Subject: Guided electric cylinder for our assembly stations

We build bench assembly machines. Our air cylinders stop only at their ends, and customers now want parts lifted, pressed and placed at any height. We need a guided electric cylinder, 600 a year, at about 900 euros each without the motor.

It needs at least 110 mm of stroke at 200 mm/s. It must push or pull 1,200 N continuously and 3,000 N for a second, in line with the stroke and with the tooling's weight included. Up to 45 kg of tooling moves with it, centred on that line. The work twists the tooling about that line by up to 10 N m, and it may then turn by half a degree at most. With the power off it must hold 2,000 N. It will run 300 km a year for ten years, and greasing must not mean stripping it. If the control fails and it runs into either end at full speed with the motor still driving, metal must not hit metal.

These are fixed:
- Motor: our 400 W servo, 60 mm square and 116 mm long. Pilot 50 x 3 mm, four M5 screws on a 70 mm circle, shaft 14 x 30 mm with a 5 mm key. 1.27 N m rated, 3.8 N m peak, 3,000 rpm, 2 N m brake.
- Table: flat, with four M6 screws from below at 154 x 51 mm. We cut the opening to suit you.
- Tooling: two rows of four M6, rows 40 mm apart, 130 mm long, evenly spaced.
- Magnetic switches for T-slots, 5.2 mm at the mouth, 7 mm inside, 5 mm deep.

We have 310 mm below the table top. At rest the tool face may stand 60 mm above it. In plan there is 190 x 160 mm. One fitter lifts it in, so 7.5 kg at most with the motor. The air carries dust and some oil mist, and the cell is fenced.

Our builder is a general machine shop with turning, milling, grinding and sheet metal. It buys in castings, mouldings, forgings, extrusions, plating and catalogue parts.

# The design

## What 1.27 N m has to become

The motor is given, so the lead of the screw settles both speed and thrust. With a 1:1 drive and 85% efficiency:

- Lead 5 mm: 3,000 rpm x 5 mm = 250 mm/s, and 1.27 x 2π x 0.85 / 0.005 = 1,360 N.
- Lead 4 mm: 1,700 N but exactly 200 mm/s, with nothing in hand.
- Lead 10 mm: 500 mm/s but only 680 N.

I take 5 mm. At 3.8 N m the motor can push about 4 kN, whatever the job needs. Every piece in the thrust path is therefore sized for 4 kN both ways, not for 3 kN.

## Fitting under the table

| Choice | Taken | Weighed | Why it loses |
|---|---|---|---|
| Motor | beside the barrel, toothed belt | in line with the screw | 268 mm to the screw's end + 30 shaft + 116 motor = 414 mm below the table; 310 allowed |
| Drive | ball screw 16 x 5 | trapezoidal screw, about 35% efficient | 1.27 x 2π x 0.35 / 0.005 = 560 N |
| Guidance | two 16 mm shafts, 114 mm apart | a key in the barrel alone | 0.2 mm of play each way at 26 mm radius is already 0.44°, with no room for wear |
| Housings | milled from bar | die cast | a die at, say, 15,000 euros adds 25 euros each in the first year, and the seats still need cutting |

The unit hangs from a guide plate that lies on the table. The barrel, bearings, belt and motor are below it, and the tooling plate is above.

The tool face stands 12 + 16.5 + 25 = 53.5 mm above the table. A finger-safe 25 mm gap between the plates would make it 62 mm, over the limit. The small gap stays, and the cell's fence has to guard it.

## A closed path for 4 kN

Thrust goes from ball nut to piston, rod, rod end and tooling plate. It returns through the screw, its bearings, the bearing block, barrel and guide plate. The motor sees only belt pull: 3.8 N m / 15.9 mm = 240 N at peak, plus the belt's pretension. Its radial limit has to be checked against both.

- **Screw bearings:** two 7201 angular contact bearings, back to back. They stand 0.5 mm proud of their seat, so the retainer clamps the rings.
- **Barrel joints:** four M5 at each end carry 1 kN each.
- **Rod:** the thinnest section is the thread relief, 20.5 mm outside and 17 mm inside. 4,000 N / 103 mm² = 39 MPa, plus some 90 from tightening to 40 N m; C45 yields above 300.
- **Guide plate:** suppose it rests only at its four screws. The moment at the edge of the bush pocket is 2,000 N x 38.7 mm = 77 N m. On about 760 mm³ that is 100 MPa, well within the 240 MPa yield of 6061-T6.

## Keeping the tool from turning

The worst twist is 10 N m from the tooling plus 3.8 N m from the screw. That puts 13.8 / 0.114 = 121 N on each shaft. At full stroke 141.5 mm of shaft stands free beyond 56 mm of bush: 121 x 141.5² x (141.5 + 56) / (3 x 206,000 x 3,217) = 0.24 mm. Bush play of 0.04 mm over 56 mm of length adds about 0.12 mm at the tool. Together this is 0.36 mm at 57 mm radius, or 0.36°.

The shafts are 203 mm long, so they still fill the bushes 2 mm beyond the 125 mm stroke. An acetal slide key has 0.2 mm of play each way in the barrel's keyway. The worst twist uses 0.17 mm of it, which leaves 0.03 mm for the errors of an extruded keyway. The key may rub, so the keyway must be widened. It keeps the nut's grease nipple under its port, and stops the piston from turning if a thread loosens.

## Ends, air and grease

A polyurethane ring waits 2 mm beyond each end of the stroke. The rear one can be squeezed 4.5 mm and the front one 4 mm before metal meets. I estimate 2 and 3 mm for a run-on with the motor driving. Stopping 4.5 J against 4 kN within 2 mm takes 6.3 kN on average and more at the peak, for which the thrust path has yet to be worked out.

Air passes a flat on the piston and leaves through a filtered breather in the barrel. With the breather out and the rod at home, a pointed nozzle reaches the nipple through the same G1/8 port.

## Belt and motor seat

The belt is HTD 5M, 15 mm wide, with 47 teeth on two 20-tooth pulleys. It puts the motor 67.5 mm from the screw and 6 mm from the barrel. The motor sits in slots, which let it move 1 mm toward the barrel to slip the belt on and 2 mm away to tighten it. Two M3 screws draw the nut plate below it outward, and the motor screws then clamp the deck between flange and plate.

Slots for the 4.5 mm that the nut plate has room for would stand 2 mm open in front of the motor, and let dust and oil mist reach the belt. These end under the motor's flange, and stay covered until the motor has been drawn out by 1.5 mm. That takes up 3 mm of belt, or 1.3% of its 235 mm; a belt that needs more is replaced.

The screw's pulley is steel, because its 3 mm key is small: 3.8 N m / 5 mm = 760 N on about 13 mm², or 58 MPa.

## Pieces and how 600 a year are made

| Piece | Material | Process | What it asks of the shape |
|---|---|---|---|
| Belt box | 6061-T6 | milled, anodised | pocket open from below, 4.5 mm corners |
| Bearing block, guide plate, tooling plate | 6061-T6 | milled, anodised | related seats bored in one set-up |
| Barrel | 6063-T6 | extruded, bored, honed, anodised | slots and keyway in one section |
| Pulley cover | 5052-H32 | laser-cut, countersunk, anodised | 3 mm sheet |
| Tension plate | S235 | laser-cut, tapped, zinc | 6 mm sheet, threads drilled |
| Piston | 6061-T6 | turned, then milled | rod seat and band groove in one chucking |
| Striker ring | 6061-T6 | turned, counterbored | parallel faces |
| Retainer | 11SMnPb30 | turned, drilled, blackened | sunk screw heads |
| Sleeve, screw collar | C45 | turned, blackened | parallel faces |
| Rod | C45 | turned, honed, ground, hard-chromed | bore true to the outside |
| Rod end | C45 | turned, flats milled, zinc | thread reliefs |
| Guide shafts | hardened shaft steel | cut, faced, tapped | soft core for the thread |
| Tip support | acetal | turned | running clearance |
| Slide key | acetal | milled | both flanks from one zero |
| Bumpers | polyurethane | die-cut | flat rings |

The price aim settles two more things. The screw is a C7 grade from a catalogue with its ends machined to order, and the barrel's one extrusion die replaces milling eight slots.

Bought parts are the ball screw and nut, bearings, lock nut, ball bushes, rod bush, wiper, wear band, magnet ring, pulleys, belt, breather, nipple, key, circlip, rod nut and screws.

## Building it from the bearings outward

1. Put the bearings, retainer and rear bumper in the block.
2. Join striker ring, nut and piston. Add band, magnet, front bumper and tip support, then the rod with its rod end.
3. Pass the screw through collar and bearings, and add sleeve, lock nut, key and pulley.
4. Insert the slide key, slide the barrel over and bolt it to the block.
5. Bolt on the guide plate with its bushes and wiper.
6. Slide in the shafts with the tooling plate, and tighten the rod nut last, holding the rod end's flats.
7. Grease the nut and fit the breather.
8. Add belt box, tension plate, motor and belt, tension it, and close the cover.

## Check against the brief

| Target | Verdict |
|---|---|
| Stroke 110 mm | met, 125 |
| 200 mm/s | met, 250 |
| 1,200 N continuous, 3,000 N peak | met by calculation, 1,360 and about 4,000, of which 45 kg of tooling takes 440 |
| Turn within 0.5° | met by calculation, 0.36° at full stroke |
| Hold 2,000 N | met, 2 x 2π / 0.005 = 2,510 N without friction |
| 3,000 km | screw met: (13.5 / 1.2)³ million turns x 5 mm = 7,100 km; ball bushes missed if the full twist is constant, see below; other wearing parts to be tested |
| Greasing without stripping | met for the nut, through the breather port; bearings and ball bushes are greased for life, to be tested |
| Run-on at the ends | peak force to be worked out, then tested |
| 310 below, 60 above | met, 275 and 53.5 |
| 190 x 160 mm in plan | met, 166 x 140 |
| 7.5 kg | met, about 6.3 estimated |
| Motor, table and tool patterns, switches | met as drawn: pilot 50, circle 70; 154 x 51; 130 x 40; slots 5.2, 7 and 5; switching to be tested |
| Dust and oil mist | to be tested |
| 900 euros | not costed, quotes needed; catalogue screw, extrusion and bar-milled housings serve it |

The weak spots that remain:

- The brake holds through the belt. If the belt breaks, the load can run down. This stays open until a brake acts on the screw itself. Meanwhile the manual must forbid reaching inside the fence until the tooling is propped or at home, where it can drop only 2 mm to the bumper.
- The 1,360 N uses all the motor's rated torque, so duties should be planned below it.
- The overhung shafts load the ends of their bushes. At full stroke 10 N m puts 88 N x 197.5 / 56 = 310 N there: (774 / 310)³ x 50 km = 780 km, not 3,000. Longer bushes or two per shaft are needed, unless the buyer, still to be asked, finds such twist rare. The shafts' lower ends run in the open and need tubes over them.
- The plate gap closes to 16.5 mm at home and 14.5 mm at the bumper.
- Only the front and back T-slots can be loaded past the guide plate.
- The nut wants grease about every 100 km, and the belt a regular tension check.

design.py (build123d, millimetres) builds the pieces and their assembly, and ends with product, the parts list, where each made piece names the folder of its shop programs. Its other words: bodies: what moves as one, the first standing still; joins: how the copies of a body hold; joints: a tree, each at 0 in the pose drawn; holds_by: the pair that keeps a setting, or hand, or load; flexible: thin and springy; stops: copies that meet at the end of a range; couples: gears, screws, belts and cables; order: each copy with the way it comes from, and how far; show: about six seconds of the product at work; stands: false if it is held, hung or bolted down; mounted: what a wall, door or bench holds; in_place: wound, tied or threaded where it sits; carries: the load of its use; yearly: how many are made in a year; spec: the ratings, loads, sizes and flows of such a product; harnesses: wires and cables with their ends, holds and runs, cut to length. Part 1 of 2:

FILE: design.py
"""Guided electric cylinder: a 400 W servo motor, folded back by a toothed belt, drives a 16 x 5 ball screw."""

import math

from build123d import *


STROKE = 125  # as far as the shafts still fill their bushes
OVERTRAVEL = 2  # from each end of the stroke to its bumper
SLIP = 0.03  # play of spigots and close seats
PLAY = 0.1  # play of collar, sleeve and tip support on the screw
BOND = 0.3  # room for glue inside the bumpers
BUSH_PRESS, WIPER_PRESS = 0.05, 0.15  # interference of the rod bush and of the wiper's case
CLEAR = {3: 3.4, 4: 4.5, 5: 5.5, 8: 9, 16: 17}  # clearance holes
PITCH = {3: 0.5, 4: 0.7, 5: 0.8, 6: 1, 8: 1.25}  # coarse threads
CORE = {3: 2.5, 4: 3.3, 5: 4.2, 6: 5, 8: 6.8}  # tap drills
HEAD = {3: (5.5, 2.5), 4: (7, 3), 5: (8.5, 4), 8: (13, 6)}  # ISO 4762: head diameter, key
SUNK = {3: (6.8, 2), 4: (9, 2.5), 5: (11.2, 3)}  # ISO 10642: countersink, key
FINE, RELIEF, RELIEF_DEPTH = 1.5, 2.5, 1.15  # pitch and run-out grooves of the rod end's threads

# Servo motor, a short-frame make; its face is the standard servo 60 flange
MOTOR_Y = -67.5
MOTOR_SQ, MOTOR_L, MOTOR_FLANGE, MOTOR_WAIST, MOTOR_R = 60, 116, 6.5, 40.5, 3
MOTOR_PCD, PILOT_D, PILOT_H = 70, 50, 3
MOTOR_SHAFT, MOTOR_SHAFT_L, MOTOR_KEY = 14, 30, 5
CENTRE_CONE, CENTRE_DEEP, CENTRE_THREAD = 8.1, 2.4, 12.5  # DIN 332 centre hole M5 in the shaft
OUTLET_W, OUTLET_OUT, POWER_DROP, ENCODER_DROP = 26, 11, 52, 25
LEAD_X, LEAD_AWAY = -36.5, -45  # where the leads leave the outlets, and where they pass the belt box

# Belt box
BOX_W, BOX_H, BOX_BACK, BOX_FRONT, BOX_R, BOX_CHAMFER = 65, 36, 32.5, -106, 2, 1
SLOT_IN, SLOT_OUT = 1, 2  # reach of the motor slots toward and away from the barrel; they end under the motor's flange
SLOT_Y = MOTOR_Y + (SLOT_IN - SLOT_OUT) / 2
TENSION_X = 19.5
TENSION_Z, TENSION_BORE, TENSION_SINK = 29.5, 6, 3  # level with the tension plate, and opened out for the screws' heads
MOTOR_DECK, SLOT_DEEP, BLOCK_DECK, END_WALL, RIM = 3.5, 4, 7, 5, 1.5  # walls
BAY_W, BAY_END, WELL_W, WELL_END, POCKET_R = 59, -35, 44, 28, 4.5  # motor bay and pulley well
BOSS_D, BOSS_Y = 12, -102  # boss for the front cover screw
BOX_SCREWS = [(x, y) for x in (-14, 14) for y in (-22, 22)]
COVER_T, COVER_PLAY, COVER_R = 3, 0.4, 4.5
COVER_SCREWS = [(x, y) for x in (-26, 26) for y in (-24, 24)] + [(0, -100)]
TENSION_SQ, TENSION_T, TENSION_HOLE, TENSION_NOTCH = 58, 6, 38, (24, 11)  # the motor slots let it move 1 in and 2 out

# Belt drive: HTD 5M, 1:1
BELT_PITCH, BELT_W, BELT_Z, BELT_BACK, BELT_LAND, TOOTH_D, TOOTH_IN = 5, 15, 14, 1.2, 0.57, 2.9, 1.1
TEETH, PULLEY_L, PULLEY_FLANGE, PULLEY_FLANGE_T, GROOVE_W = 20, 20, 36, 1.5, 3.3
PITCH_R = TEETH * BELT_PITCH / (2 * math.pi)
BELT_TEETH = TEETH + round(-2 * MOTOR_Y / BELT_PITCH)

# Barrel and bearing block
BARREL_SQ, BARREL_R, BARREL_L, BLOCK_H = 63, 4.5, 224, 15
FLUTE_W, FLUTE_D = 20, 62  # the round wall shows in a shallow flute on each side
T_AT, T_MOUTH, T_LIP, T_WIDE, T_DEEP, DIE_R = 17, 5.2, 1.5, 7, 5, 0.4  # slots for T-type cylinder switches
TIE_SQ, TIE_BORE, TIE_SINK = 52, 9, 6  # four M5 at each end
BORE, BORE_LEAD_IN, TIE_THREAD, KEYWAY_TO, KEYWAY_PLAY = 50, 1, 14, 27.5, 0.4
PORT_D, PORT_PITCH, PORT_CORE = 9.728, 0.907, 8.8  # G1/8: it passes a grease gun's pointed nozzle
GREASE_SEAT, GREASE_SEAT_D, BREATHER_H, BREATHER_L = 30, 16, 4, 4.5
BLOCK_TOP_SPIGOT, BLOCK_FOOT_D, BLOCK_FOOT, FOOT_PLAY, BLOCK_THROAT = 3.5, 40, 5, 0.2, 26

# Screw bearings: a sealed pair of 7201, back to back, for the 4 kN of a stalled motor
BEARING_ID, BEARING_OD, BEARING_W, INNER_RING_D, BALL_PCD, BALL_D = 12, 32, 10, 19, 22, 5.6
CLAMP_GAP = 0.5  # the pair stands proud of its seat, so the retainer clamps it even at its least width
SEAT_DEEP = 2 * BEARING_W - CLAMP_GAP
RETAINER_D, RETAINER_T, RETAINER_PCD, RETAINER_NECK, RETAINER_RELIEF = 49.5, 5, 39, 1.5, (BLOCK_THROAT, 1)
SLEEVE_D, SLEEVE_L, SCREW_COLLAR_L, LOCK_NUT_D, LOCK_NUT_H = 17, 2.5, 5, 22, 8

# Ball screw 16 x 5 with a DIN 69051 flanged nut
SCREW_D, LEAD, SCREW_L, JOURNAL_L, JOURNAL_THREAD = 16, 5, 200, 35.5, 10
SCREW_HOLE = 18  # where screw and collar pass retainer and striker ring
DRIVE_D, DRIVE_L, DRIVE_THREAD = 10, 17.5, 11  # tapped M4 for the pulley's screw
KEY_W, KEY_L, KEY_DEEP = 3, 14, 1.8  # DIN 6885 key
TIP_D, TIP_L, TIP_SUPPORT_L, CLIP_GROOVE, CLIP_T = 8, 11, 8, 7.6, 0.8  # DIN 471 circlip
NUT_D, NUT_L, NUT_FLANGE, NUT_FLANGE_T, NUT_FLATS, NUT_PCD = 28, 50, 48, 10, 40, 38
OIL_THREAD, NIPPLE_L = 8, 6  # M6 oil hole in the flange's flat
NUT_HOLES = [(NUT_PCD / 2 * math.cos(math.radians(a)), NUT_PCD / 2 * math.sin(math.radians(a))) for a in (0, 45, 135, 180, 225, 315)]

# End buffers of 90 Shore A. A run-on at full speed with 55 kg (4.5 J) and the motor's 4 kN behind it
# squeezes the rear one by about 2 and the front one by about 3; metal would meet at 4.5 and 4
REAR_BUMPER, FRONT_BUMPER = (42, 22, 6), (42, 30, 8)  # outside, inside, thickness
STRIKER_T, STRIKER_SINK, LOW_HEAD = 5, 3.6, 3.5  # the striker ring sinks the nut screws' heads, so the rear bumper meets a flat face

# Piston and rod
PISTON_D, PISTON_L, PISTON_SEAT, NECK_L = 49, 56.5, 40.5, 4
BAND_AT, BAND_W, BAND_ID, BAND_PLAY = 4, 15, 47, 0.1
VENT_FLAT, VENT_D, VENT_END = 21.5, 3, 12  # air passes the piston on a flat, and enters the rod by a cross hole
SLIDE_AT, SLIDE_L, SLIDE_W, SLIDE_H, SLIDE_FLOOR = 30, 16, 8, 10, 17  # the slide key keeps the nut's nipple under the port
MAGNET_AT, MAGNET_OD, MAGNET_ID, MAGNET_T = 43.5, 48, 40, 4
ROD_D, ROD_BORE, ROD_L, ROD_SOCKET_L = 25, 17, 171, 19.5
ROD_FOOT, ROD_PILOT, FOOT_PITCH, FOOT_RELIEF, FOOT_RELIEF_DEPTH = 22, 5, 1, 2, 0.75
ROD_FOOT_L = PISTON_L - PISTON_SEAT - ROD_PILOT
ROD_LEAD_IN, END_CHAMFER, CHROME = 0.5, 1, 0.02
ROD_GROUND = ROD_D - SLIP - 2 * CHROME  # 25 f7 once plated
SUPPORT_D, SUPPORT_L = ROD_BORE - 0.3, TIP_SUPPORT_L - 0.2
PLUG_D, PLUG_L, COLLAR_D, COLLAR_FLATS = 20, 16, 24.5, 22
STUD_D, STUD_L, STUD_CHAMFER = 16, 22, 1.5  # M16 x 1.5 rod thread

# Guide plate, medium-length LM16 bushes with square flanges, and shafts
PLATE_R, PLATE_CHAMFER = 3, 0.5
GUIDE_L, GUIDE_T, MOUNT_X, MOUNT_Y = 166, 12, 154, 51
NOTCH_W, NOTCH_DEEP = 7.5, 7
NOTCH_R = 2  # the cutter's radius
WIPER_D, WIPER_SEAT = 33, 5
GUIDE_SPIGOT, WIPER_T = 4.5, 4
ROD_BUSH_D, ROD_BUSH_L, ROD_BUSH_FLANGE, ROD_BUSH_WALL, ROD_BUSH_RECESS = 28, 11.5, 35, 1.5, 35.5  # ISO 3547
BUSH_D, BUSH_L, BUSH_SQ, BUSH_FLANGE, BUSH_T, BUSH_PCD, BUSH_SINK = 28, 56, 37, 48, 6, 38, 4.1
BUSH_POCKET, BUSH_POCKET_R = 37.4, 3.5
SHAFT_D, SHAFT_L, SHAFT_X = 16, 203, 57
SHAFT_SEAT, SHAFT_THREAD = 3, 17

# Tooling plate; its gap to the guide plate closes to less than a finger's safe 25, so the host machine guards it
TOOL_L, TOOL_W, TOOL_T, TOOL_GAP, TOOL_SPAN, TOOL_ROWS = 142, 52, 25, 16.5, 130, 40
RECESS_D, RECESS_DEEP, RECESS_CHAMFER, SHAFT_BORE = 33, 17, 1, 15
SHAFT_SINK, TOOL_THREAD = 17, 12

# Heights above the underside of the belt box, rod at home
Z_BARREL = BOX_H + BLOCK_H
Z_GUIDE = Z_BARREL + BARREL_L
Z_GUIDE_TOP = Z_GUIDE + GUIDE_T
Z_TOOL = Z_GUIDE_TOP + TOOL_GAP
Z_RETAINER = Z_BARREL + BLOCK_TOP_SPIGOT + CLAMP_GAP
Z_BEARINGS = Z_RETAINER - 2 * BEARING_W
Z_SCREW = Z_RETAINER + SCREW_COLLAR_L
Z_DRIVE = Z_SCREW - JOURNAL_L - DRIVE_L
Z_KEY = Z_DRIVE + DRIVE_L / 2
Z_PULLEY = BELT_Z - PULLEY_L / 2
Z_STRIKER = Z_RETAINER + RETAINER_T + REAR_BUMPER[2] + OVERTRAVEL
Z_NUT = Z_STRIKER + STRIKER_T
Z_PISTON = Z_NUT + NUT_FLANGE_T
Z_ROD = Z_PISTON + PISTON_SEAT
Z_GREASE = Z_NUT + NUT_FLANGE_T / 2
Z_MOTOR_TOP = BOX_H + MOTOR_L
Z_TENSION = BOX_H - MOTOR_DECK - TENSION_T
COLLAR_L = Z_TOOL - Z_ROD - ROD_L

UP = (Align.CENTER, Align.CENTER, Align.MIN)
DOWN = (Align.CENTER, Align.CENTER, Align.MAX)
FLIP = Rot(180, 0, 0)


def points(pattern):
    return [(round(place.position.X, 3), round(place.position.Y, 3)) for place in pattern.local_locations]


MOTOR_HOLES = points(PolarLocations(MOTOR_PCD / 2, 4, 45))
TIE_HOLES = points(GridLocations(TIE_SQ, TIE_SQ, 2, 2))
RETAINER_HOLES = points(PolarLocations(RETAINER_PCD / 2, 4))
SHAFTS = [(-SHAFT_X, 0), (SHAFT_X, 0)]
BUSH_HOLES = [(sx + x, y) for sx, _ in SHAFTS for x, y in points(PolarLocations(BUSH_PCD / 2, 4, 45))]
MOUNT_HOLES = points(GridLocations(MOUNT_X, MOUNT_Y, 2, 2))
TOOL_HOLES = points(GridLocations(TOOL_SPAN / 3, TOOL_ROWS, 4, 2))
BLIND = {"cover": 9, "tension": 11, "box": 10.5, "retainer": 12, "nut": 12}  # depths of blind threads


def drilled_depth(d, thread):
    """A blind hole is drilled three pitches deeper than its thread."""
    return thread + 3 * PITCH[d]


def tapped_hole(d, thread):
    """The metal that a blind thread takes away, from z = 0 downward."""
    core, depth = CORE[d] / 2, drilled_depth(d, thread)
    return turned([(0, 0), (d / 2, 0), (d / 2, -thread), (core, -thread), (core, -depth), (0, -depth - core * math.tan(math.radians(20)))])


def turned(profile):
    with BuildPart() as part:
        with BuildSketch(Plane.XZ):
            Polygon(*profile, align=None)
        revolve(axis=Axis.Z)
    return part.part


def ring(outside, inside, height):
    with BuildPart() as part:
        Cylinder(outside / 2, height, align=UP)
        Hole(inside / 2)
    return part.part


# Outlines and blanks


def box_outline(inset=0, radius=BOX_R):
    with BuildSketch() as outline:
        with Locations((0, (BOX_BACK + BOX_FRONT) / 2)):
            RectangleRounded(BOX_W - 2 * inset, BOX_BACK - BOX_FRONT - 2 * inset, radius)
    return outline.sketch


def box_pocket(with_well):
    """The motor bay, alone or together with the well for the screw's pulley."""
    front = BOX_FRONT + END_WALL
    with BuildSketch() as pocket:
        with Locations((0, front)):
            Rectangle(BAY_W, BAY_END - front, align=(Align.CENTER, Align.MIN))
            if with_well:
                Rectangle(WELL_W, WELL_END - front, align=(Align.CENTER, Align.MIN))
        with Locations((0, BOSS_Y)):
            Circle(BOSS_D / 2, mode=Mode.SUBTRACT)
        corners = [v for v in pocket.vertices() if abs(v.X) < WELL_W / 2 - 1 or abs(v.X) > WELL_W / 2 + 1 or v.Y > 0]
        fillet(corners, POCKET_R)
    return pocket.sketch


def motor_slots():
    """Slots for the motor's pilot and screws, along which the belt is tensioned."""
    with BuildSketch() as slots:
        with Locations((0, SLOT_Y)):
            SlotCenterToCenter(SLOT_IN + SLOT_OUT, PILOT_D + SLIP, rotation=90)
            with Locations(*MOTOR_HOLES):
                SlotCenterToCenter(SLOT_IN + SLOT_OUT, CLEAR[5], rotation=90)
    return slots.sketch


def tension_outline():
    with BuildSketch() as outline:
        RectangleRounded(TENSION_SQ, TENSION_SQ, POCKET_R)
        with Locations((0, -TENSION_SQ / 2)):
            SlotOverall(*TENSION_NOTCH, mode=Mode.SUBTRACT)
    return outline.sketch


def barrel_outline():
    with BuildSketch() as side:
        with Locations((BARREL_SQ / 2, 0)):
            Rectangle(2 * T_DEEP, FLUTE_W)
        Circle(FLUTE_D / 2, mode=Mode.SUBTRACT)
        with Locations((BARREL_SQ / 2, -T_AT), (BARREL_SQ / 2, T_AT)):
            Rectangle(2 * T_DEEP, T_MOUTH)
            with Locations((-(T_DEEP + T_LIP) / 2, 0)):
                Rectangle(T_DEEP - T_LIP, T_WIDE)
    with BuildSketch() as outline:
        RectangleRounded(BARREL_SQ, BARREL_SQ, BARREL_R)
        with PolarLocations(0, 4):
            add(side.sketch, mode=Mode.SUBTRACT)
        fillet([v for v in outline.vertices() if min(abs(v.X), abs(v.Y)) < T_AT + T_WIDE], DIE_R)
    return outline.sketch


def barrel_bore(d):
    """The bore, with the keyway for the piston's slide key."""
    with BuildSketch() as bore:
        RectangleRounded(SLIDE_W + KEYWAY_PLAY, KEYWAY_TO, DIE_R, align=(Align.CENTER, Align.MAX))
        Circle(d / 2)
    return bore.sketch


def plate_blank(length, width, thickness):
    with BuildPart() as blank:
        with BuildSketch():
            RectangleRounded(length, width, PLATE_R)
        extrude(amount=thickness)
        chamfer(blank.edges().filter_by(Plane.XY), PLATE_CHAMFER)
    return blank.part


# Made pieces


def make_belt_box():
    with BuildPart() as box:
        extrude(box_outline(), BOX_H)
        chamfer(box.edges().group_by(Axis.Z)[-1], BOX_CHAMFER)
        extrude(box_outline(RIM, COVER_R), COVER_T, mode=Mode.SUBTRACT)
        extrude(box_pocket(True), BOX_H - BLOCK_DECK, mode=Mode.SUBTRACT)
        extrude(box_pocket(False), BOX_H - MOTOR_DECK, mode=Mode.SUBTRACT)
        extrude(Pos(0, 0, BOX_H) * motor_slots(), -SLOT_DEEP, mode=Mode.SUBTRACT)
        Hole(BLOCK_FOOT_D / 2)
        with Locations(*BOX_SCREWS):
            Hole(CLEAR[5] / 2)
        with Locations(*[Pos(x, y, COVER_T) * FLIP for x, y in COVER_SCREWS]):
            add(tapped_hole(3, BLIND["cover"]), mode=Mode.SUBTRACT)
        with Locations(*[Pos(x, BOX_FRONT, TENSION_Z) * Rot(90, 0, 0) for x in (-TENSION_X, TENSION_X)]):
            CounterBoreHole(CLEAR[3] / 2, TENSION_BORE / 2, TENSION_SINK, END_WALL + 1)
    return box.part


def make_pulley_cover():
    with BuildPart() as cover:
        extrude(box_outline(RIM + COVER_PLAY, COVER_R), COVER_T)
        with Locations(*[Pos(x, y) * FLIP for x, y in COVER_SCREWS]):
            CounterSinkHole(CLEAR[3] / 2, SUNK[3][0] / 2, counter_sink_angle=90)
    return cover.part


def make_tension_plate():
    with BuildPart() as plate:
        extrude(tension_outline(), TENSION_T)
        Hole(TENSION_HOLE / 2)
        with Locations(*MOTOR_HOLES):
            Hole(5 / 2)
        with Locations(*[Pos(x, -TENSION_SQ / 2, TENSION_Z - Z_TENSION) * Rot(90, 0, 0) for x in (-TENSION_X, TENSION_X)]):
            add(tapped_hole(3, BLIND["tension"]), mode=Mode.SUBTRACT)
    return plate.part


def make_bearing_block():
    top = BLOCK_H + BLOCK_TOP_SPIGOT
    with BuildPart() as block:
        with BuildSketch():
            RectangleRounded(BARREL_SQ, BARREL_SQ, BARREL_R)
        extrude(amount=BLOCK_H)
        Cylinder((BORE - SLIP) / 2, top, align=UP)
        Cylinder((BLOCK_FOOT_D - FOOT_PLAY) / 2, BLOCK_FOOT, align=DOWN)
        with Locations((0, 0, top)):
            CounterBoreHole(BLOCK_THROAT / 2, BEARING_OD / 2, SEAT_DEEP)  # H7 seat for two 7201
            with Locations(*RETAINER_HOLES):
                add(tapped_hole(4, BLIND["retainer"]), mode=Mode.SUBTRACT)
        with Locations(*[Pos(x, y) * FLIP for x, y in TIE_HOLES]):
            CounterBoreHole(CLEAR[5] / 2, TIE_BORE / 2, TIE_SINK)
        with Locations(*[Pos(x, y) * FLIP for x, y in BOX_SCREWS]):
            add(tapped_hole(5, BLIND["box"]), mode=Mode.SUBTRACT)
    return block.part


def make_retainer():
    with BuildPart() as retainer:
        Cylinder(RETAINER_D / 2, RETAINER_T, align=UP)
        Cylinder((REAR_BUMPER[1] - BOND) / 2, RETAINER_T + RETAINER_NECK, align=UP)  # centres the bumper
        with Locations(FLIP):
            CounterBoreHole(SCREW_HOLE / 2, RETAINER_RELIEF[0] / 2, RETAINER_RELIEF[1])  # bears on the outer ring only
        with Locations(*[(x, y, RETAINER_T) for x, y in RETAINER_HOLES]):
            CounterSinkHole(CLEAR[4] / 2, SUNK[4][0] / 2, counter_sink_angle=90)
    return retainer.part


def make_screw_collar():
    """Gives the upper bearing a full abutment, which the cut end of the ball thread is not."""
    return ring(SLEEVE_D, BEARING_ID + PLAY, SCREW_COLLAR_L)


def make_sleeve():
    return ring(SLEEVE_D, BEARING_ID + PLAY, SLEEVE_L)


def make_barrel():
    with BuildPart() as barrel:
        extrude(barrel_outline(), BARREL_L)
        extrude(barrel_bore(BORE), BARREL_L, mode=Mode.SUBTRACT)
        Cone(BORE / 2 + BORE_LEAD_IN, BORE / 2 - BORE_LEAD_IN, 2 * BORE_LEAD_IN, align=UP, mode=Mode.SUBTRACT)  # closes the wear band as it enters
        with Locations(*TIE_HOLES), Locations(FLIP, Pos(0, 0, BARREL_L)):
            add(tapped_hole(5, TIE_THREAD), mode=Mode.SUBTRACT)
        with Locations(Pos(0, GREASE_SEAT, Z_GREASE - Z_BARREL) * Rot(-90, 0, 0)):  # G1/8 breather port, over the nut's nipple at home
            Cylinder(GREASE_SEAT_D / 2, 2, align=UP, mode=Mode.SUBTRACT)
            Cylinder(PORT_D / 2, GREASE_SEAT, align=DOWN, mode=Mode.SUBTRACT)
    return barrel.part


def make_striker_ring():
    with BuildPart() as striker:
        add(ring(PISTON_D, SCREW_HOLE, STRIKER_T))
        with Locations(*[Pos(x, y) * FLIP for x, y in NUT_HOLES]):
            CounterBoreHole(CLEAR[5] / 2, TIE_BORE / 2, STRIKER_SINK)
    return striker.part


def make_piston():
    with BuildPart() as piston:
        Cylinder(PISTON_D / 2, PISTON_L - NECK_L, align=UP)
        Cylinder((FRONT_BUMPER[1] - BOND) / 2, PISTON_L, align=UP)
        for z, root, width in ((BAND_AT, BAND_ID, BAND_W), (MAGNET_AT, MAGNET_ID, MAGNET_T)):
            with Locations((0, 0, z)):
                add(ring(BORE, root, width + 2 * BAND_PLAY), mode=Mode.SUBTRACT)
        with Locations((0, 0, PISTON_L)):
            Hole(ROD_D / 2, ROD_PILOT)  # H7: it centres the rod on its ground outside
        with Locations(FLIP):
            CounterBoreHole(ROD_FOOT / 2, (NUT_D + SLIP) / 2, PISTON_SEAT)  # seat for ball nut 16, then M22 x 1
            with Locations(*NUT_HOLES):
                add(tapped_hole(5, BLIND["nut"]), mode=Mode.SUBTRACT)
        split(bisect_by=Plane.XZ.offset(VENT_FLAT), keep=Keep.BOTTOM)
        with Locations(Pos(0, -VENT_FLAT, PISTON_SEAT) * Rot(90, 0, 0)):
            Hole(VENT_D / 2, VENT_FLAT - VENT_END)
        with BuildSketch(Plane.XZ.offset(SLIDE_FLOOR)):
            with Locations((0, SLIDE_AT)):
                SlotOverall(SLIDE_L + SLIP, SLIDE_W + SLIP, rotation=90)
        extrude(amount=SLIDE_H, mode=Mode.SUBTRACT)
    return piston.part


def make_slide_key():
    with BuildPart() as key:
        with BuildSketch():
            SlotOverall(SLIDE_L, SLIDE_W, rotation=90)
        extrude(amount=SLIDE_H)
    return key.part


def make_rod():
    with BuildPart() as rod:
        Cylinder(ROD_FOOT / 2, ROD_FOOT_L - FOOT_RELIEF, align=UP)  # M22 x 1; eight turns hold about 60 kN in the piston
        Cylinder(ROD_FOOT / 2 - FOOT_RELIEF_DEPTH, ROD_FOOT_L, align=UP)
        with Locations((0, 0, ROD_FOOT_L)):
            Cylinder(ROD_GROUND / 2, ROD_L - ROD_FOOT_L, align=UP)
        chamfer(rod.edges().group_by(Axis.Z)[0], FOOT_RELIEF_DEPTH)
        chamfer(rod.edges().group_by(Axis.Z)[-1], ROD_LEAD_IN)  # leads the wiper on
        with Locations((0, 0, ROD_L)):
            CounterBoreHole(ROD_BORE / 2, PLUG_D / 2, ROD_SOCKET_L)  # honed for the tip support, then M20 x 1.5
            Hole((PLUG_D - FINE) / 2, ROD_SOCKET_L + 2 * FINE)
    return rod.part


def make_rod_end():
    with BuildPart() as end:
        Cylinder(COLLAR_D / 2, COLLAR_L, align=UP)
        Box(COLLAR_D, COLLAR_FLATS, COLLAR_L, align=UP, mode=Mode.INTERSECT)  # spanner flats
        for place, d, length in ((Pos(0, 0, COLLAR_L), STUD_D, STUD_L), (FLIP, PLUG_D, PLUG_L)):
            with Locations(place):
                Cylinder(d / 2 - RELIEF_DEPTH, RELIEF, align=UP)
                with Locations((0, 0, RELIEF)):
                    Cylinder(d / 2, length - RELIEF, align=UP)
        chamfer(end.edges().group_by(Axis.Z)[0] + end.edges().group_by(Axis.Z)[-1], STUD_CHAMFER)
    return end.part


def make_tip_support():
    with BuildPart() as support:
        Cylinder(SUPPORT_D / 2, SUPPORT_L, align=UP)
        chamfer(support.edges().group_by(Axis.Z)[-1], END_CHAMFER)
        Hole((TIP_D + PLAY) / 2)
    return support.part


def make_rear_bumper():
    return ring(*REAR_BUMPER)


def make_front_bumper():
    return ring(*FRONT_BUMPER)


def make_guide_plate():
    with BuildPart() as plate:
        add(plate_blank(GUIDE_L, BARREL_SQ, GUIDE_T))
        with BuildSketch():  # the notches let switches slide into the barrel's slots
            with GridLocations(2 * T_AT, BARREL_SQ, 2, 2):
                RectangleRounded(NOTCH_W, 2 * NOTCH_DEEP, NOTCH_R)
        extrude(amount=GUIDE_T, mode=Mode.SUBTRACT)
        Cylinder((BORE - SLIP) / 2, GUIDE_SPIGOT, align=DOWN)
        with Locations(Pos(0, 0, -GUIDE_SPIGOT) * FLIP):
            Hole(ROD_BUSH_RECESS / 2, ROD_BUSH_WALL)  # the rod bush's flange stops here, flush with the spigot
        with Locations(Pos(0, 0, ROD_BUSH_WALL - GUIDE_SPIGOT) * FLIP):
            CounterSinkHole(ROD_BUSH_D / 2, ROD_BUSH_D / 2 + ROD_BUSH_WALL, counter_sink_angle=90)
        with BuildSketch(Plane.XY.offset(GUIDE_T)):
            with Locations(*SHAFTS):
                RectangleRounded(BUSH_POCKET, BUSH_POCKET, BUSH_POCKET_R)
        extrude(amount=-BUSH_T, mode=Mode.SUBTRACT)
        with Locations((0, 0, GUIDE_T)):
            Hole(WIPER_D / 2, WIPER_SEAT)
            with Locations(*SHAFTS):
                Hole(BUSH_D / 2)  # H7 seat for LM16
            with Locations(*BUSH_HOLES):
                Hole(4 / 2)
            with Locations(*TIE_HOLES):
                CounterBoreHole(CLEAR[5] / 2, TIE_BORE / 2, TIE_SINK)
            with Locations(*MOUNT_HOLES):
                Hole(6 / 2)  # M6, to the machine
    return plate.part


def make_guide_shaft():
    with BuildPart() as shaft:
        Cylinder(SHAFT_D / 2, SHAFT_L, align=DOWN)  # h6 shafting for LM16
        chamfer(shaft.edges().filter_by(GeomType.CIRCLE), ROD_LEAD_IN)
        add(tapped_hole(8, SHAFT_THREAD), mode=Mode.SUBTRACT)
    return shaft.part


def make_tooling_plate():
    with BuildPart() as plate:
        add(plate_blank(TOOL_L, TOOL_W, TOOL_T))
        with Locations(*SHAFTS):
            Cylinder((SHAFT_D + SLIP) / 2, SHAFT_SEAT, align=UP, mode=Mode.SUBTRACT)
        with Locations((0, 0, TOOL_T)):
            CounterBoreHole(CLEAR[STUD_D] / 2, RECESS_D / 2, RECESS_DEEP)
            chamfer(plate.faces().sort_by(Axis.Z)[-1].inner_wires()[0].edges(), RECESS_CHAMFER)
            with Locations(*SHAFTS):
                CounterBoreHole(CLEAR[8] / 2, SHAFT_BORE / 2, SHAFT_SINK)
            with Locations(*TOOL_HOLES):
                add(tapped_hole(6, TOOL_THREAD), mode=Mode.SUBTRACT)  # M6, for the load
    return plate.part


# Bought pieces


def make_motor():
    side, out = -MOTOR_SQ / 2, -MOTOR_SQ / 2 - OUTLET_OUT
    with BuildPart() as motor:
        with BuildSketch() as body:
            Rectangle(MOTOR_SQ, MOTOR_WAIST)
            Rectangle(MOTOR_WAIST, MOTOR_SQ)
            fillet(body.vertices(), MOTOR_R)
        extrude(amount=MOTOR_L)
        chamfer(motor.edges().group_by(Axis.Z)[-1], 1)
        with BuildSketch():
            RectangleRounded(MOTOR_SQ, MOTOR_SQ, MOTOR_R)
            with Locations(*MOTOR_HOLES):
                Circle(CLEAR[5] / 2, mode=Mode.SUBTRACT)
        extrude(amount=MOTOR_FLANGE)
        Cylinder(PILOT_D / 2, PILOT_H, align=DOWN)
        with BuildSketch(Plane.XZ):  # outlets of the encoder and power leads
            with Locations((0, MOTOR_L)):
                Polygon((side + 1, 0), (out + 6, 0), (out, -6), (side, -ENCODER_DROP), (side + 1, -ENCODER_DROP), align=None)
            with Locations((0, MOTOR_L - POWER_DROP)):
                Polygon((side, 22), (out + 6, 22), (out, 16), (out, 0), (side, 0), align=None)
        extrude(amount=OUTLET_W / 2, both=True)
        with Locations((0, 0, -PILOT_H)):
            Cylinder(MOTOR_SHAFT / 2 + 0.1, 0.8 * MOTOR_L, align=UP, mode=Mode.SUBTRACT)
    return motor.part


def make_motor_shaft():
    with BuildPart() as shaft:
        Cylinder(MOTOR_SHAFT / 2, 0.75 * MOTOR_L, align=UP)
        Cylinder(MOTOR_SHAFT / 2, MOTOR_SHAFT_L, align=DOWN)
        with Locations((MOTOR_SHAFT / 2 - 0.5, 0, -0.58 * MOTOR_SHAFT_L)):
            Box(MOTOR_KEY, MOTOR_KEY, 0.6 * MOTOR_SHAFT_L)  # the key that comes with the motor is one with its shaft
        with Locations(Pos(0, 0, -MOTOR_SHAFT_L) * FLIP):
            add(tapped_hole(5, CENTRE_THREAD), mode=Mode.SUBTRACT)
            Cone(CLEAR[5] / 2, CENTRE_CONE / 2, CENTRE_DEEP, align=DOWN, mode=Mode.SUBTRACT)
    return shaft.part


def make_pulley(bore, key, keyway, floor, screw, flanged):
    """A keyed pulley without a hub; a countersunk screw clamps the floor of its stepped bore to the shaft's end."""
    with BuildPart() as pulley:
        with BuildSketch():
            Circle(PITCH_R - BELT_LAND)
            with PolarLocations(PITCH_R, TEETH):
                SlotCenterToCenter(2 * TOOTH_IN, GROOVE_W, mode=Mode.SUBTRACT)
        extrude(amount=PULLEY_L)
        if flanged:
            with Locations((0, 0, 0), (0, 0, PULLEY_L - PULLEY_FLANGE_T)):
                Cylinder(PULLEY_FLANGE / 2, PULLEY_FLANGE_T, align=UP)
        with Locations((0, 0, floor)):
            Cylinder(bore / 2, PULLEY_L, align=UP, mode=Mode.SUBTRACT)
            Box(bore / 2 + keyway, key, PULLEY_L, align=(Align.MIN, Align.CENTER, Align.MIN), mode=Mode.SUBTRACT)
        with Locations(FLIP):
            CounterSinkHole(CLEAR[screw] / 2, SUNK[screw][0] / 2, counter_sink_angle=90)
    return pulley.part


def make_belt():
    with BuildLine() as pitch:
        CenterArc((0, 0), PITCH_R, 0, 180)
        Line((-PITCH_R, 0), (-PITCH_R, MOTOR_Y))
        CenterArc((0, MOTOR_Y), PITCH_R, 180, 180)
        Line((PITCH_R, MOTOR_Y), (PITCH_R, 0))
    loop = Wire(pitch.edges())
    teeth = [loop @ (k / BELT_TEETH) + TOOTH_IN * Vector(0, 0, 1).cross(loop % (k / BELT_TEETH)) for k in range(BELT_TEETH)]
    with BuildPart() as belt:
        with BuildSketch():
            with Locations((0, MOTOR_Y / 2)):
                SlotCenterToCenter(-MOTOR_Y, 2 * (PITCH_R + BELT_BACK), rotation=90)
                SlotCenterToCenter(-MOTOR_Y, 2 * (PITCH_R - BELT_LAND), rotation=90, mode=Mode.SUBTRACT)
            with Locations(*teeth):
                Circle(TOOTH_D / 2)
        extrude(amount=BELT_W / 2, both=True)
    return belt.part


def make_ball_screw():
    with BuildPart() as screw:
        Cylinder(SCREW_D / 2, SCREW_L, align=UP)  # the ball groove is left off
        Cylinder(TIP_D / 2, SCREW_L + TIP_L, align=UP)
        Cylinder(BEARING_ID / 2, JOURNAL_L, align=DOWN)
        Cylinder(DRIVE_D / 2, JOURNAL_L + DRIVE_L, align=DOWN)
        with Locations(Pos(0, 0, Z_DRIVE - Z_SCREW) * FLIP):
            add(tapped_hole(4, DRIVE_THREAD), mode=Mode.SUBTRACT)
        with Locations((0, 0, SCREW_L + TIP_SUPPORT_L)):
            add(ring(SCREW_D, CLIP_GROOVE, CLIP_T + 0.1), mode=Mode.SUBTRACT)
        with BuildSketch(Plane.YZ.offset(DRIVE_D / 2 - KEY_DEEP)):
            with Locations((0, Z_KEY - Z_SCREW)):
                SlotOverall(KEY_L, KEY_W, rotation=90)
        extrude(amount=KEY_W, mode=Mode.SUBTRACT)
    return screw.part


def make_key():
    with BuildPart() as key:
        with BuildSketch():
            SlotOverall(KEY_L, KEY_W)
        extrude(amount=KEY_W)
        chamfer(key.edges().group_by(Axis.Z)[0] + key.edges().group_by(Axis.Z)[-1], 0.2)
    return key.part


def make_ball_nut():
    with BuildPart() as nut:
        Cylinder(NUT_FLANGE / 2, NUT_FLANGE_T, align=UP)
        Box(NUT_FLANGE, NUT_FLATS, NUT_FLANGE_T, align=UP, mode=Mode.INTERSECT)
        Cylinder(NUT_D / 2, NUT_L, align=UP)
        Hole(SCREW_D / 2)
        with Locations(*NUT_HOLES):
            Hole(CLEAR[5] / 2)
        with Locations(Pos(0, NUT_FLATS / 2, NUT_FLANGE_T / 2) * Rot(-90, 0, 0)):
            Hole(6 / 2, OIL_THREAD)
    return nut.part


def make_bearing_outer():
    with BuildPart() as outer:
        Cylinder(BEARING_OD / 2, BEARING_W, align=UP)
        with Locations((0, 0, BEARING_W)):
            CounterBoreHole(BALL_PCD / 2 + 1, (BALL_PCD + BALL_D) / 2 - 0.2, BEARING_W / 2)  # high shoulder at the back
        with Locations((0, 0, BEARING_W / 2)):
            Torus(BALL_PCD / 2, BALL_D / 2 + 0.08, mode=Mode.SUBTRACT)
    return outer.part


def make_bearing_inner():
    with BuildPart() as inner:
        add(ring(INNER_RING_D, BEARING_ID, BEARING_W))  # cage and seals are left off
        with Locations((0, 0, BEARING_W / 2)), PolarLocations(BALL_PCD / 2, 10):
            Sphere(BALL_D / 2)
    return inner.part


def make_lock_nut():
    with BuildPart() as nut:
        Cylinder(LOCK_NUT_D / 2, LOCK_NUT_H, align=UP)
        chamfer(nut.edges().group_by(Axis.Z)[0], (LOCK_NUT_D - SLEEVE_D) / 2)
        Hole(BEARING_ID / 2)
        with PolarLocations(LOCK_NUT_D / 2, 3, 60):
            Box(4, 3, LOCK_NUT_H, align=UP, mode=Mode.SUBTRACT)  # spanner slots
        with Locations(*[Rot(0, 0, a) * Pos(LOCK_NUT_D / 2, 0, 0.58 * LOCK_NUT_H) * Rot(0, 90, 0) for a in (0, 120, 240)]):
            CounterBoreHole(1, 4 / 2, 1, 2)  # its three locking screws
    return nut.part


def split_ring(outside, inside, height, gap):
    with BuildPart() as part:
        add(ring(outside, inside, height))
        Box(gap, outside, height, align=(Align.CENTER, Align.MAX, Align.MIN), mode=Mode.SUBTRACT)
    return part.part


def make_circlip():
    return split_ring(CLIP_GROOVE + 3, CLIP_GROOVE, CLIP_T, 1.8)  # its lugs, 14 across, are left off


def make_wear_band():
    return split_ring(BORE - BAND_PLAY, BAND_ID, BAND_W, 3)


def make_rod_bush():
    with BuildPart() as bush:
        add(split_ring(ROD_BUSH_D + BUSH_PRESS, ROD_D + SLIP, ROD_BUSH_L, 0.3))  # as sold, oversize for an H7 seat
        add(split_ring(ROD_BUSH_FLANGE, ROD_D + SLIP, ROD_BUSH_WALL, 0.3))
    return bush.part


def make_magnet_ring():
    return split_ring(MAGNET_OD, MAGNET_ID, MAGNET_T, 1)


def hex_fitting(across, height, d, length, bore):
    with BuildPart() as fitting:
        with BuildSketch():
            RegularPolygon(across / 2, 6, major_radius=False)
        extrude(amount=height)
        Cylinder(d / 2, length, align=DOWN)
        Hole(bore / 2)
    return fitting.part


def make_breather():
    return hex_fitting(13, BREATHER_H, PORT_D, BREATHER_L, 6)  # its sintered disc is left off


def make_grease_nipple():
    return hex_fitting(7, 3, 6, NIPPLE_L, 2)  # its ball and spring are left off


def make_wiper():
    rod, seat = ROD_D / 2, (WIPER_D + WIPER_PRESS) / 2
    return turned([(rod + 1, 0), (seat, 0), (seat, WIPER_T - 1), (rod + 2, WIPER_T - 1), (rod + 0.6, WIPER_T), (rod - 0.3, WIPER_T), (rod + 1, 1)])


def make_ball_bush():
    with BuildPart() as bush:
        Cylinder(BUSH_FLANGE / 2, BUSH_T, align=DOWN)
        Box(BUSH_SQ, BUSH_SQ, BUSH_T, align=DOWN, mode=Mode.INTERSECT)
        Cylinder(BUSH_D / 2, BUSH_L, align=DOWN)
        Hole(SHAFT_D / 2 + 0.02)
        with PolarLocations(BUSH_PCD / 2, 4, 45):
            CounterBoreHole(CLEAR[4] / 2, 7.5 / 2, BUSH_SINK)
    return bush.part


def screw_with(profile, top, key, deep):
    """A turned screw with a hexagon socket in its top."""
    with BuildPart() as screw:
        add(turned(profile))
        with BuildSketch(Plane.XY.offset(top)):
            RegularPolygon(key / 2, 6, major_radius=False)
        extrude(amount=-deep, mode=Mode.SUBTRACT)
    return screw.part


def make_cap_screw(d, length):
    r, key = HEAD[d][0] / 2, HEAD[d][1]
    return screw_with([(0, -length), (d / 2, -length), (d / 2, 0), (r, 0), (r, 0.9 * d), (r - 0.1 * d, d), (0, d)], d, key, 0.55 * d)


def make_sunk_screw(d, length):
    return screw_with([(0, -length), (d / 2, -length), (d / 2, -0.62 * d), (1.12 * d, 0), (0, 0)], 0, SUNK[d][1], 0.4 * d)


def make_nut_screw():
    r = HEAD[5][0] / 2
    return screw_with([(0, -20), (2.5, -20), (2.5, 0), (r, 0), (r, LOW_HEAD), (0, LOW_HEAD)], LOW_HEAD, 3, 2.7)


def make_rod_nut():
    with BuildPart() as nut:
        with BuildSketch():
            RegularPolygon(24 / 2, 6, major_radius=False)
        extrude(amount=8)
        add(turned([(STUD_D / 2, 0), (12, 0), (14, 1.5), (14, 6.5), (12, 8), (STUD_D / 2, 8)]), mode=Mode.INTERSECT)
    return nut.part

MOTOR_SPINDLE = Pos(0, MOTOR_Y) * Rot(0, 0, 180 / TEETH)  # half a tooth on, to mesh with the belt
RADIAL = Rot(-90, 0, 0)  # turns a screw's head toward +y

if __name__ == "__main__":
    outer, inner, bush, shaft = make_bearing_outer(), make_bearing_inner(), make_ball_bush(), make_guide_shaft()
    m5x16 = make_cap_screw(5, 16)
    assembly = Compound(children=[
        make_belt_box(),  # Belt box-1
        make_pulley_cover(),  # Pulley cover-1
        Pos(0, MOTOR_Y, Z_TENSION) * make_tension_plate(),  # Tension plate-1
        Pos(0, MOTOR_Y, BOX_H) * make_motor(),  # Servo motor-1
        MOTOR_SPINDLE * Pos(0, 0, BOX_H) * make_motor_shaft(),  # Motor shaft-1
        MOTOR_SPINDLE * Pos(0, 0, Z_PULLEY) * make_pulley(MOTOR_SHAFT, MOTOR_KEY, 2.3, BOX_H - MOTOR_SHAFT_L - Z_PULLEY, 5, True),  # Motor pulley-1
        MOTOR_SPINDLE * Pos(0, 0, Z_PULLEY) * FLIP * make_sunk_screw(5, 12),  # Motor end screw-1
        Pos(0, 0, Z_PULLEY) * make_pulley(DRIVE_D, KEY_W, 1.4, Z_DRIVE - Z_PULLEY, 4, False),  # Screw pulley-1
        Pos(0, 0, Z_PULLEY) * FLIP * make_sunk_screw(4, 12),  # Drive end screw-1
        Pos(DRIVE_D / 2 - KEY_DEEP, 0, Z_KEY) * Rot(0, 90, 0) * make_key(),  # Key-1
        Pos(0, 0, BELT_Z) * make_belt(),  # Timing belt-1
        Pos(0, 0, BOX_H) * make_bearing_block(),  # Bearing block-1
        *[Pos(0, 0, Z_BEARINGS + BEARING_W) * turn * outer for turn in (FLIP, Rot())],  # Bearing outer ring
        *[Pos(0, 0, Z_BEARINGS + BEARING_W) * turn * inner for turn in (FLIP, Rot())],  # Bearing inner ring
        Pos(0, 0, Z_RETAINER) * make_retainer(),  # Retainer-1
        Pos(0, 0, Z_RETAINER + RETAINER_T) * make_rear_bumper(),  # Rear bumper-1
        Pos(0, 0, Z_RETAINER) * make_screw_collar(),  # Screw collar-1
        Pos(0, 0, Z_BEARINGS - SLEEVE_L) * make_sleeve(),  # Sleeve-1
        Pos(0, 0, Z_BEARINGS - SLEEVE_L) * FLIP * make_lock_nut(),  # Lock nut-1
        Pos(0, 0, Z_SCREW) * make_ball_screw(),  # Ball screw-1
        Pos(0, 0, Z_SCREW + SCREW_L) * make_tip_support(),  # Tip support-1
        Pos(0, 0, Z_SCREW + SCREW_L + TIP_SUPPORT_L) * make_circlip(),  # Circlip-1
        Pos(0, 0, Z_NUT) * make_ball_nut(),  # Ball nut-1
        Pos(0, NUT_FLATS / 2, Z_GREASE) * RADIAL * make_grease_nipple(),  # Grease nipple-1
        Pos(0, 0, Z_STRIKER) * make_striker_ring(),  # Striker ring-1
        Pos(0, 0, Z_PISTON) * make_piston(),  # Piston-1
        Pos(0, -SLIDE_FLOOR, Z_PISTON + SLIDE_AT) * Rot(90, 0, 0) * make_slide_key(),  # Slide key-1
        Pos(0, 0, Z_PISTON + BAND_AT + BAND_PLAY) * Rot(0, 0, 90) * make_wear_band(),  # Wear band-1
        Pos(0, 0, Z_PISTON + MAGNET_AT + BAND_PLAY) * make_magnet_ring(),  # Magnet ring-1
        Pos(0, 0, Z_PISTON + PISTON_L - NECK_L) * make_front_bumper(),  # Front bumper-1
        Pos(0, 0, Z_ROD) * make_rod(),  # Rod-1
        Pos(0, 0, Z_ROD + ROD_L) * make_rod_end(),  # Rod end-1
        Pos(0, 0, Z_BARREL) * make_barrel(),  # Barrel-1
        Pos(0, GREASE_SEAT, Z_GREASE) * RADIAL * make_breather(),  # Breather-1
        Pos(0, 0, Z_GUIDE) * make_guide_plate(),  # Guide plate-1
        Pos(0, 0, Z_GUIDE - GUIDE_SPIGOT) * make_rod_bush(),  # Rod bush-1
        Pos(0, 0, Z_GUIDE_TOP - WIPER_SEAT) * make_wiper(),  # Wiper-1
        *[Pos(x, y, Z_GUIDE_TOP) * bush for x, y in SHAFTS],  # Ball bush
        *[Pos(x, y, Z_TOOL + SHAFT_SEAT) * shaft for x, y in SHAFTS],  # Guide shaft
        Pos(0, 0, Z_TOOL) * make_tooling_plate(),  # Tooling plate-1
        Pos(0, 0, Z_TOOL + TOOL_T - RECESS_DEEP) * make_rod_nut(),  # Rod nut-1
        *[Pos(x, MOTOR_Y + y, BOX_H + MOTOR_FLANGE) * m5x16 for x, y in MOTOR_HOLES],  # Motor screw
        *[Pos(x, BOX_FRONT + TENSION_SINK, TENSION_Z) * Rot(90, 0, 0) * make_cap_screw(3, 12) for x in (-TENSION_X, TENSION_X)],  # Tension screw
        *[Pos(x, y) * FLIP * make_sunk_screw(3, 10) for x, y in COVER_SCREWS],  # Cover screw
        *[Pos(x, y, BOX_H - BLOCK_DECK) * FLIP * m5x16 for x, y in BOX_SCREWS],  # Box screw
        *[Pos(x, y, BOX_H + TIE_SINK) * FLIP * make_cap_screw(5, 20) for x, y in TIE_HOLES],  # Block screw
        *[Pos(x, y, Z_RETAINER + RETAINER_T) * make_sunk_screw(4, 16) for x, y in RETAINER_HOLES],  # Retainer screw
        *[Pos(x, y, Z_STRIKER + STRIKER_SINK) * FLIP * make_nut_screw() for x, y in NUT_HOLES],  # Nut screw
        *[Pos(x, y, Z_GUIDE_TOP - TIE_SINK) * m5x16 for x, y in TIE_HOLES],  # Guide screw
        *[Pos(x, y, Z_GUIDE_TOP - BUSH_SINK) * make_cap_screw(4, 8) for x, y in BUSH_HOLES],  # Bush screw
        *[Pos(x, y, Z_TOOL + TOOL_T - SHAFT_SINK) * make_cap_screw(8, 20) for x, y in SHAFTS],  # Shaft screw
    ])


def copies(name, count):
    return [f"{name}-{n + 1}" for n in range(count)]


def thread(male, d, pitch, start, end):
    return {"male": male, "d": d, "pitch": pitch, "from": [0, 0, start], "to": [0, 0, end]}


def radial_thread(d, start, end, z):
    return {"male": False, "d": d, "pitch": PITCH[d], "from": [0, start, z], "to": [0, end, z]}


def lead(name, kind, d, start, out, run, end, cores):
    """One of the motor's own leads, which goes on to the servo drive"""
    ends = {"motor": {"on": "Servo motor-1", "by": "lead", "at": start, "out": out}, "drive": {"by": "open", "at": end, "out": ABOVE}}
    cable = {"kind": kind, "d": d, "from": "motor", "to": "drive", "cores": [[net, str(n + 1), str(n + 1), colour, amps] for n, (net, colour, amps) in enumerate(cores)]}
    return {"name": name, "ends": ends, "runs": [["motor", *run, "drive"]], "cables": [cable]}


def put(names, way=None, travel=None):
    step = {"put": names if isinstance(names, list) else [names]}
    return step | {"from": list(way), "travel": travel} if way else step


ABOVE, BELOW = (0, 0, 1), (0, 0, -1)
GREY = "#8b8b7e"
ANODISED, STEEL, PLATED = f"{GREY} anodised aluminium", f"{GREY} ground steel", f"{GREY} zinc steel"
MOTOR = "AC servo motor 60 flange, 230 V 400 W, 3000 rpm, 24 V brake of 2 N m, absolute encoder, with leads"
BALL_SCREW = "ball screw and nut 16 x 5, C7, thread 200 long, oil hole M6 in the flange's flat, ends machined to order, 13.5 kN"
BEARING = "angular contact bearing 7201, 12 x 32 x 10, 40 deg, sealed, pair matched for light preload"
TURNS = 360 / LEAD  # degrees of the screw for 1 mm of travel
TRAVEL = [-OVERTRAVEL, STROKE + OVERTRAVEL]

product = {
    "name": "Guided electric cylinder, 125 mm stroke",
    "yearly": 600,
    "pieces": {
        "Belt box": {"folder": "belt_box", "material": "aluminium 6061-T6", "finish": ANODISED},
        "Pulley cover": {"folder": "pulley_cover", "material": "aluminium 5052-H32", "finish": ANODISED},
        "Tension plate": {"folder": "tension_plate", "material": "mild steel S235", "finish": "zinc steel"},
        "Bearing block": {"folder": "bearing_block", "material": "aluminium 6061-T6", "finish": ANODISED},
        "Retainer": {"folder": "retainer", "material": "free-cutting steel 11SMnPb30", "finish": "blackened steel"},
        "Sleeve": {"folder": "sleeve", "material": "steel C45", "finish": "blackened steel"},
        "Screw collar": {"folder": "screw_collar", "material": "steel C45", "finish": "blackened steel"},
        "Striker ring": {"folder": "striker_ring", "material": "aluminium 6061-T6", "finish": "aluminium"},
        "Slide key": {"folder": "slide_key", "material": "acetal (POM)", "finish": "white plastic"},
        "Barrel": {"folder": "barrel", "material": "aluminium 6063-T6", "finish": ANODISED},
        "Piston": {"folder": "piston", "material": "aluminium 6061-T6", "finish": "aluminium", "threads": [thread(False, ROD_FOOT, FOOT_PITCH, PISTON_SEAT, PISTON_L - ROD_PILOT)]},
        "Rod": {"folder": "rod", "material": "steel C45", "finish": "chrome", "threads": [thread(True, ROD_FOOT, FOOT_PITCH, 0, ROD_FOOT_L - FOOT_RELIEF), thread(False, PLUG_D, FINE, ROD_L - ROD_SOCKET_L, ROD_L)]},
        "Rod end": {"folder": "rod_end", "material": "steel C45", "finish": PLATED, "threads": [thread(True, PLUG_D, FINE, -PLUG_L, -RELIEF), thread(True, STUD_D, FINE, COLLAR_L + RELIEF, COLLAR_L + STUD_L)]},
        "Tip support": {"folder": "tip_support", "material": "acetal (POM)", "finish": "white plastic"},
        "Rear bumper": {"folder": "rear_bumper", "material": "rubber PU", "finish": "black rubber"},
        "Front bumper": {"folder": "front_bumper", "material": "rubber PU", "finish": "black rubber"},
        "Guide plate": {"folder": "guide_plate", "material": "aluminium 6061-T6", "finish": ANODISED},
        "Guide shaft": {"folder": "guide_shaft", "material": "hardened shaft steel", "finish": STEEL},
        "Tooling plate": {"folder": "tooling_plate", "material": "aluminium 6061-T6", "finish": ANODISED},
        "Servo motor": {"bought": MOTOR, "material": "aluminium and steel", "finish": f"{GREY} paint", "grams": 1300},
        "Motor shaft": {"bought": MOTOR, "material": "steel C45", "finish": "steel", "grams": 170, "threads": [thread(False, 5, PITCH[5], CENTRE_DEEP - MOTOR_SHAFT_L, CENTRE_THREAD - MOTOR_SHAFT_L)]},
        "Motor pulley": {"bought": "timing pulley HTD 5M, 20 teeth, 15 mm belt, flanged, no hub, bored to order 14 x 18 deep, keyway, countersunk for M5", "material": "aluminium 6061", "finish": "aluminium", "grams": 30},
        "Screw pulley": {"bought": "timing pulley HTD 5M, 20 teeth, 15 mm belt, no flanges, no hub, bored to order 10 x 17 deep, keyway, countersunk for M4", "material": "steel C45", "finish": "blackened steel", "grams": 88},
        "Timing belt": {"bought": f"timing belt HTD 5M, 15 wide, endless, {BELT_TEETH * BELT_PITCH} long", "material": "rubber", "finish": "black rubber", "grams": 12, "flexible": True},
        "Key": {"bought": "parallel key DIN6885 A 3 x 3 x 14, steel C45", "material": "steel C45", "finish": "bright steel", "grams": 1},
        "Ball screw": {"bought": BALL_SCREW, "material": "bearing steel", "finish": "bright steel", "grams": 330,
                       "threads": [thread(True, SCREW_D, LEAD, 0, SCREW_L), thread(True, BEARING_ID, 1, -JOURNAL_L, JOURNAL_THREAD - JOURNAL_L), thread(False, 4, PITCH[4], Z_DRIVE - Z_SCREW, Z_DRIVE + DRIVE_THREAD - Z_SCREW)]},
        "Ball nut": {"bought": BALL_SCREW, "material": "bearing steel", "finish": "grey steel", "grams": 220, "threads": [thread(False, SCREW_D, LEAD, 0, NUT_L), radial_thread(6, NUT_FLATS / 2 - OIL_THREAD, NUT_FLATS / 2, NUT_FLANGE_T / 2)]},
        "Grease nipple": {"bought": "funnel grease nipple M6, DIN 3405 A", "material": "zinc steel", "finish": "zinc steel", "grams": 2, "threads": [thread(True, 6, PITCH[6], -NIPPLE_L, 0)]},
        "Breather": {"bought": "flat breather G1/8, hexagon 13, sintered filter disc", "material": "brass", "finish": "nickel", "grams": 6, "threads": [thread(True, PORT_D, PORT_PITCH, -BREATHER_L, 0)]},
        "Bearing outer ring": {"bought": BEARING, "material": "bearing steel 100Cr6", "finish": "ground steel", "grams": 18},
        "Bearing inner ring": {"bought": BEARING, "material": "bearing steel 100Cr6", "finish": "ground steel", "grams": 18},
        "Lock nut": {"bought": "precision lock nut M12 x 1, 22 x 8, radial screws", "material": "alloy steel 42CrMo4", "finish": "blackened steel", "grams": 16, "threads": [thread(False, BEARING_ID, 1, 0, LOCK_NUT_H)]},
        "Circlip": {"bought": "shaft circlip DIN 471 8 x 0.8, groove 7.6 x 0.9", "material": "spring steel", "finish": "blackened spring steel", "grams": 0.2, "flexible": True},
        "Wear band": {"bought": "split piston guide ring 50 x 47 x 15, acetal", "material": "acetal (POM)", "finish": "white plastic", "grams": 5, "flexible": True},
        "Magnet ring": {"bought": "split piston magnet ring 48 x 40 x 4, rubber-bonded ferrite", "material": "rubber NBR filled with ferrite", "finish": "dark grey rubber", "grams": 8},
        "Rod bush": {"bought": "wrapped PTFE-lined bush ISO 3547 with a 35 flange, for a 25 rod and a 28 H7 seat, 11.5 long", "material": "mild steel strip with sintered bronze and PTFE lining", "finish": "tin-plated steel", "grams": 14},
        "Wiper": {"bought": "rod wiper 25 x 33 x 4, polyurethane lip, steel case, press-in", "material": "rubber PU", "finish": f"{GREY} rubber", "grams": 4},
        "Ball bush": {"bought": "linear ball bush 16 x 28 x 56, square flange, sealed, 774 N", "material": "bearing steel", "finish": STEEL, "grams": 165},
        "Rod nut": {"bought": "thin hexagon nut ISO 8675 M16 x 1.5", "material": "zinc steel", "finish": PLATED, "grams": 18, "threads": [thread(False, STUD_D, FINE, 0, 8)]},  # good for 60 kN
        "Motor end screw": {"bought": "ISO10642 M5x12", "finish": PLATED},
        "Drive end screw": {"bought": "ISO10642 M4x12", "finish": PLATED},
        "Motor screw": {"bought": "ISO4762 M5x16", "finish": PLATED},
        "Tension screw": {"bought": "ISO4762 M3x12", "finish": PLATED},
        "Cover screw": {"bought": "ISO10642 M3x10", "finish": PLATED},
        "Box screw": {"bought": "ISO4762 M5x16", "finish": PLATED},
        "Block screw": {"bought": "ISO4762 M5x20", "finish": PLATED},
        "Retainer screw": {"bought": "ISO10642 M4x16", "finish": PLATED},
        "Nut screw": {"bought": "low-head socket screw DIN 7984 M5 x 20", "material": "zinc steel", "finish": PLATED, "grams": 4, "threads": [thread(True, 5, PITCH[5], -20, 0)]},
        "Guide screw": {"bought": "ISO4762 M5x16", "finish": PLATED},
        "Bush screw": {"bought": "ISO4762 M4x8", "finish": PLATED},
        "Shaft screw": {"bought": "ISO4762 M8x20", "finish": PLATED},
    },
    "bodies": {
        "frame": ["Guide plate-1"],
        "rotor": ["Motor shaft-1", "Motor pulley-1", "Motor end screw-1"],
        "screw": ["Ball screw-1", "Screw pulley-1", "Drive end screw-1", "Key-1", "Screw collar-1", "Sleeve-1", "Lock nut-1", "Circlip-1", *copies("Bearing inner ring", 2)],
        "support": ["Tip support-1"],
        "ram": ["Ball nut-1", "Grease nipple-1", "Striker ring-1", "Piston-1", "Slide key-1", "Wear band-1", "Magnet ring-1", "Front bumper-1", "Rod-1", "Rod end-1", "Tooling plate-1", "Rod nut-1",
                *copies("Nut screw", 6), *copies("Guide shaft", 2), *copies("Shaft screw", 2)],
    },
    "joins": [
        ["Rod bush-1", "Guide plate-1", "press"],
        ["Wiper-1", "Guide plate-1", "press"],
        ["Front bumper-1", "Piston-1", "glue"],
        ["Rear bumper-1", "Retainer-1", "glue"],
        ["Rod-1", "Piston-1", "glue"],
        ["Rod end-1", "Rod-1", "glue"],
        ["Rod nut-1", "Rod end-1", "glue"],
        ["Motor end screw-1", "Motor shaft-1", "glue"],
        ["Drive end screw-1", "Ball screw-1", "glue"],
        *[[screw, "Piston-1", "glue"] for screw in copies("Nut screw", 6)],
        *[[screw, "Bearing block-1", "glue"] for screw in copies("Retainer screw", 4)],
        *[[screw, shaft, "glue"] for screw, shaft in zip(copies("Shaft screw", 2), copies("Guide shaft", 2))],
    ],
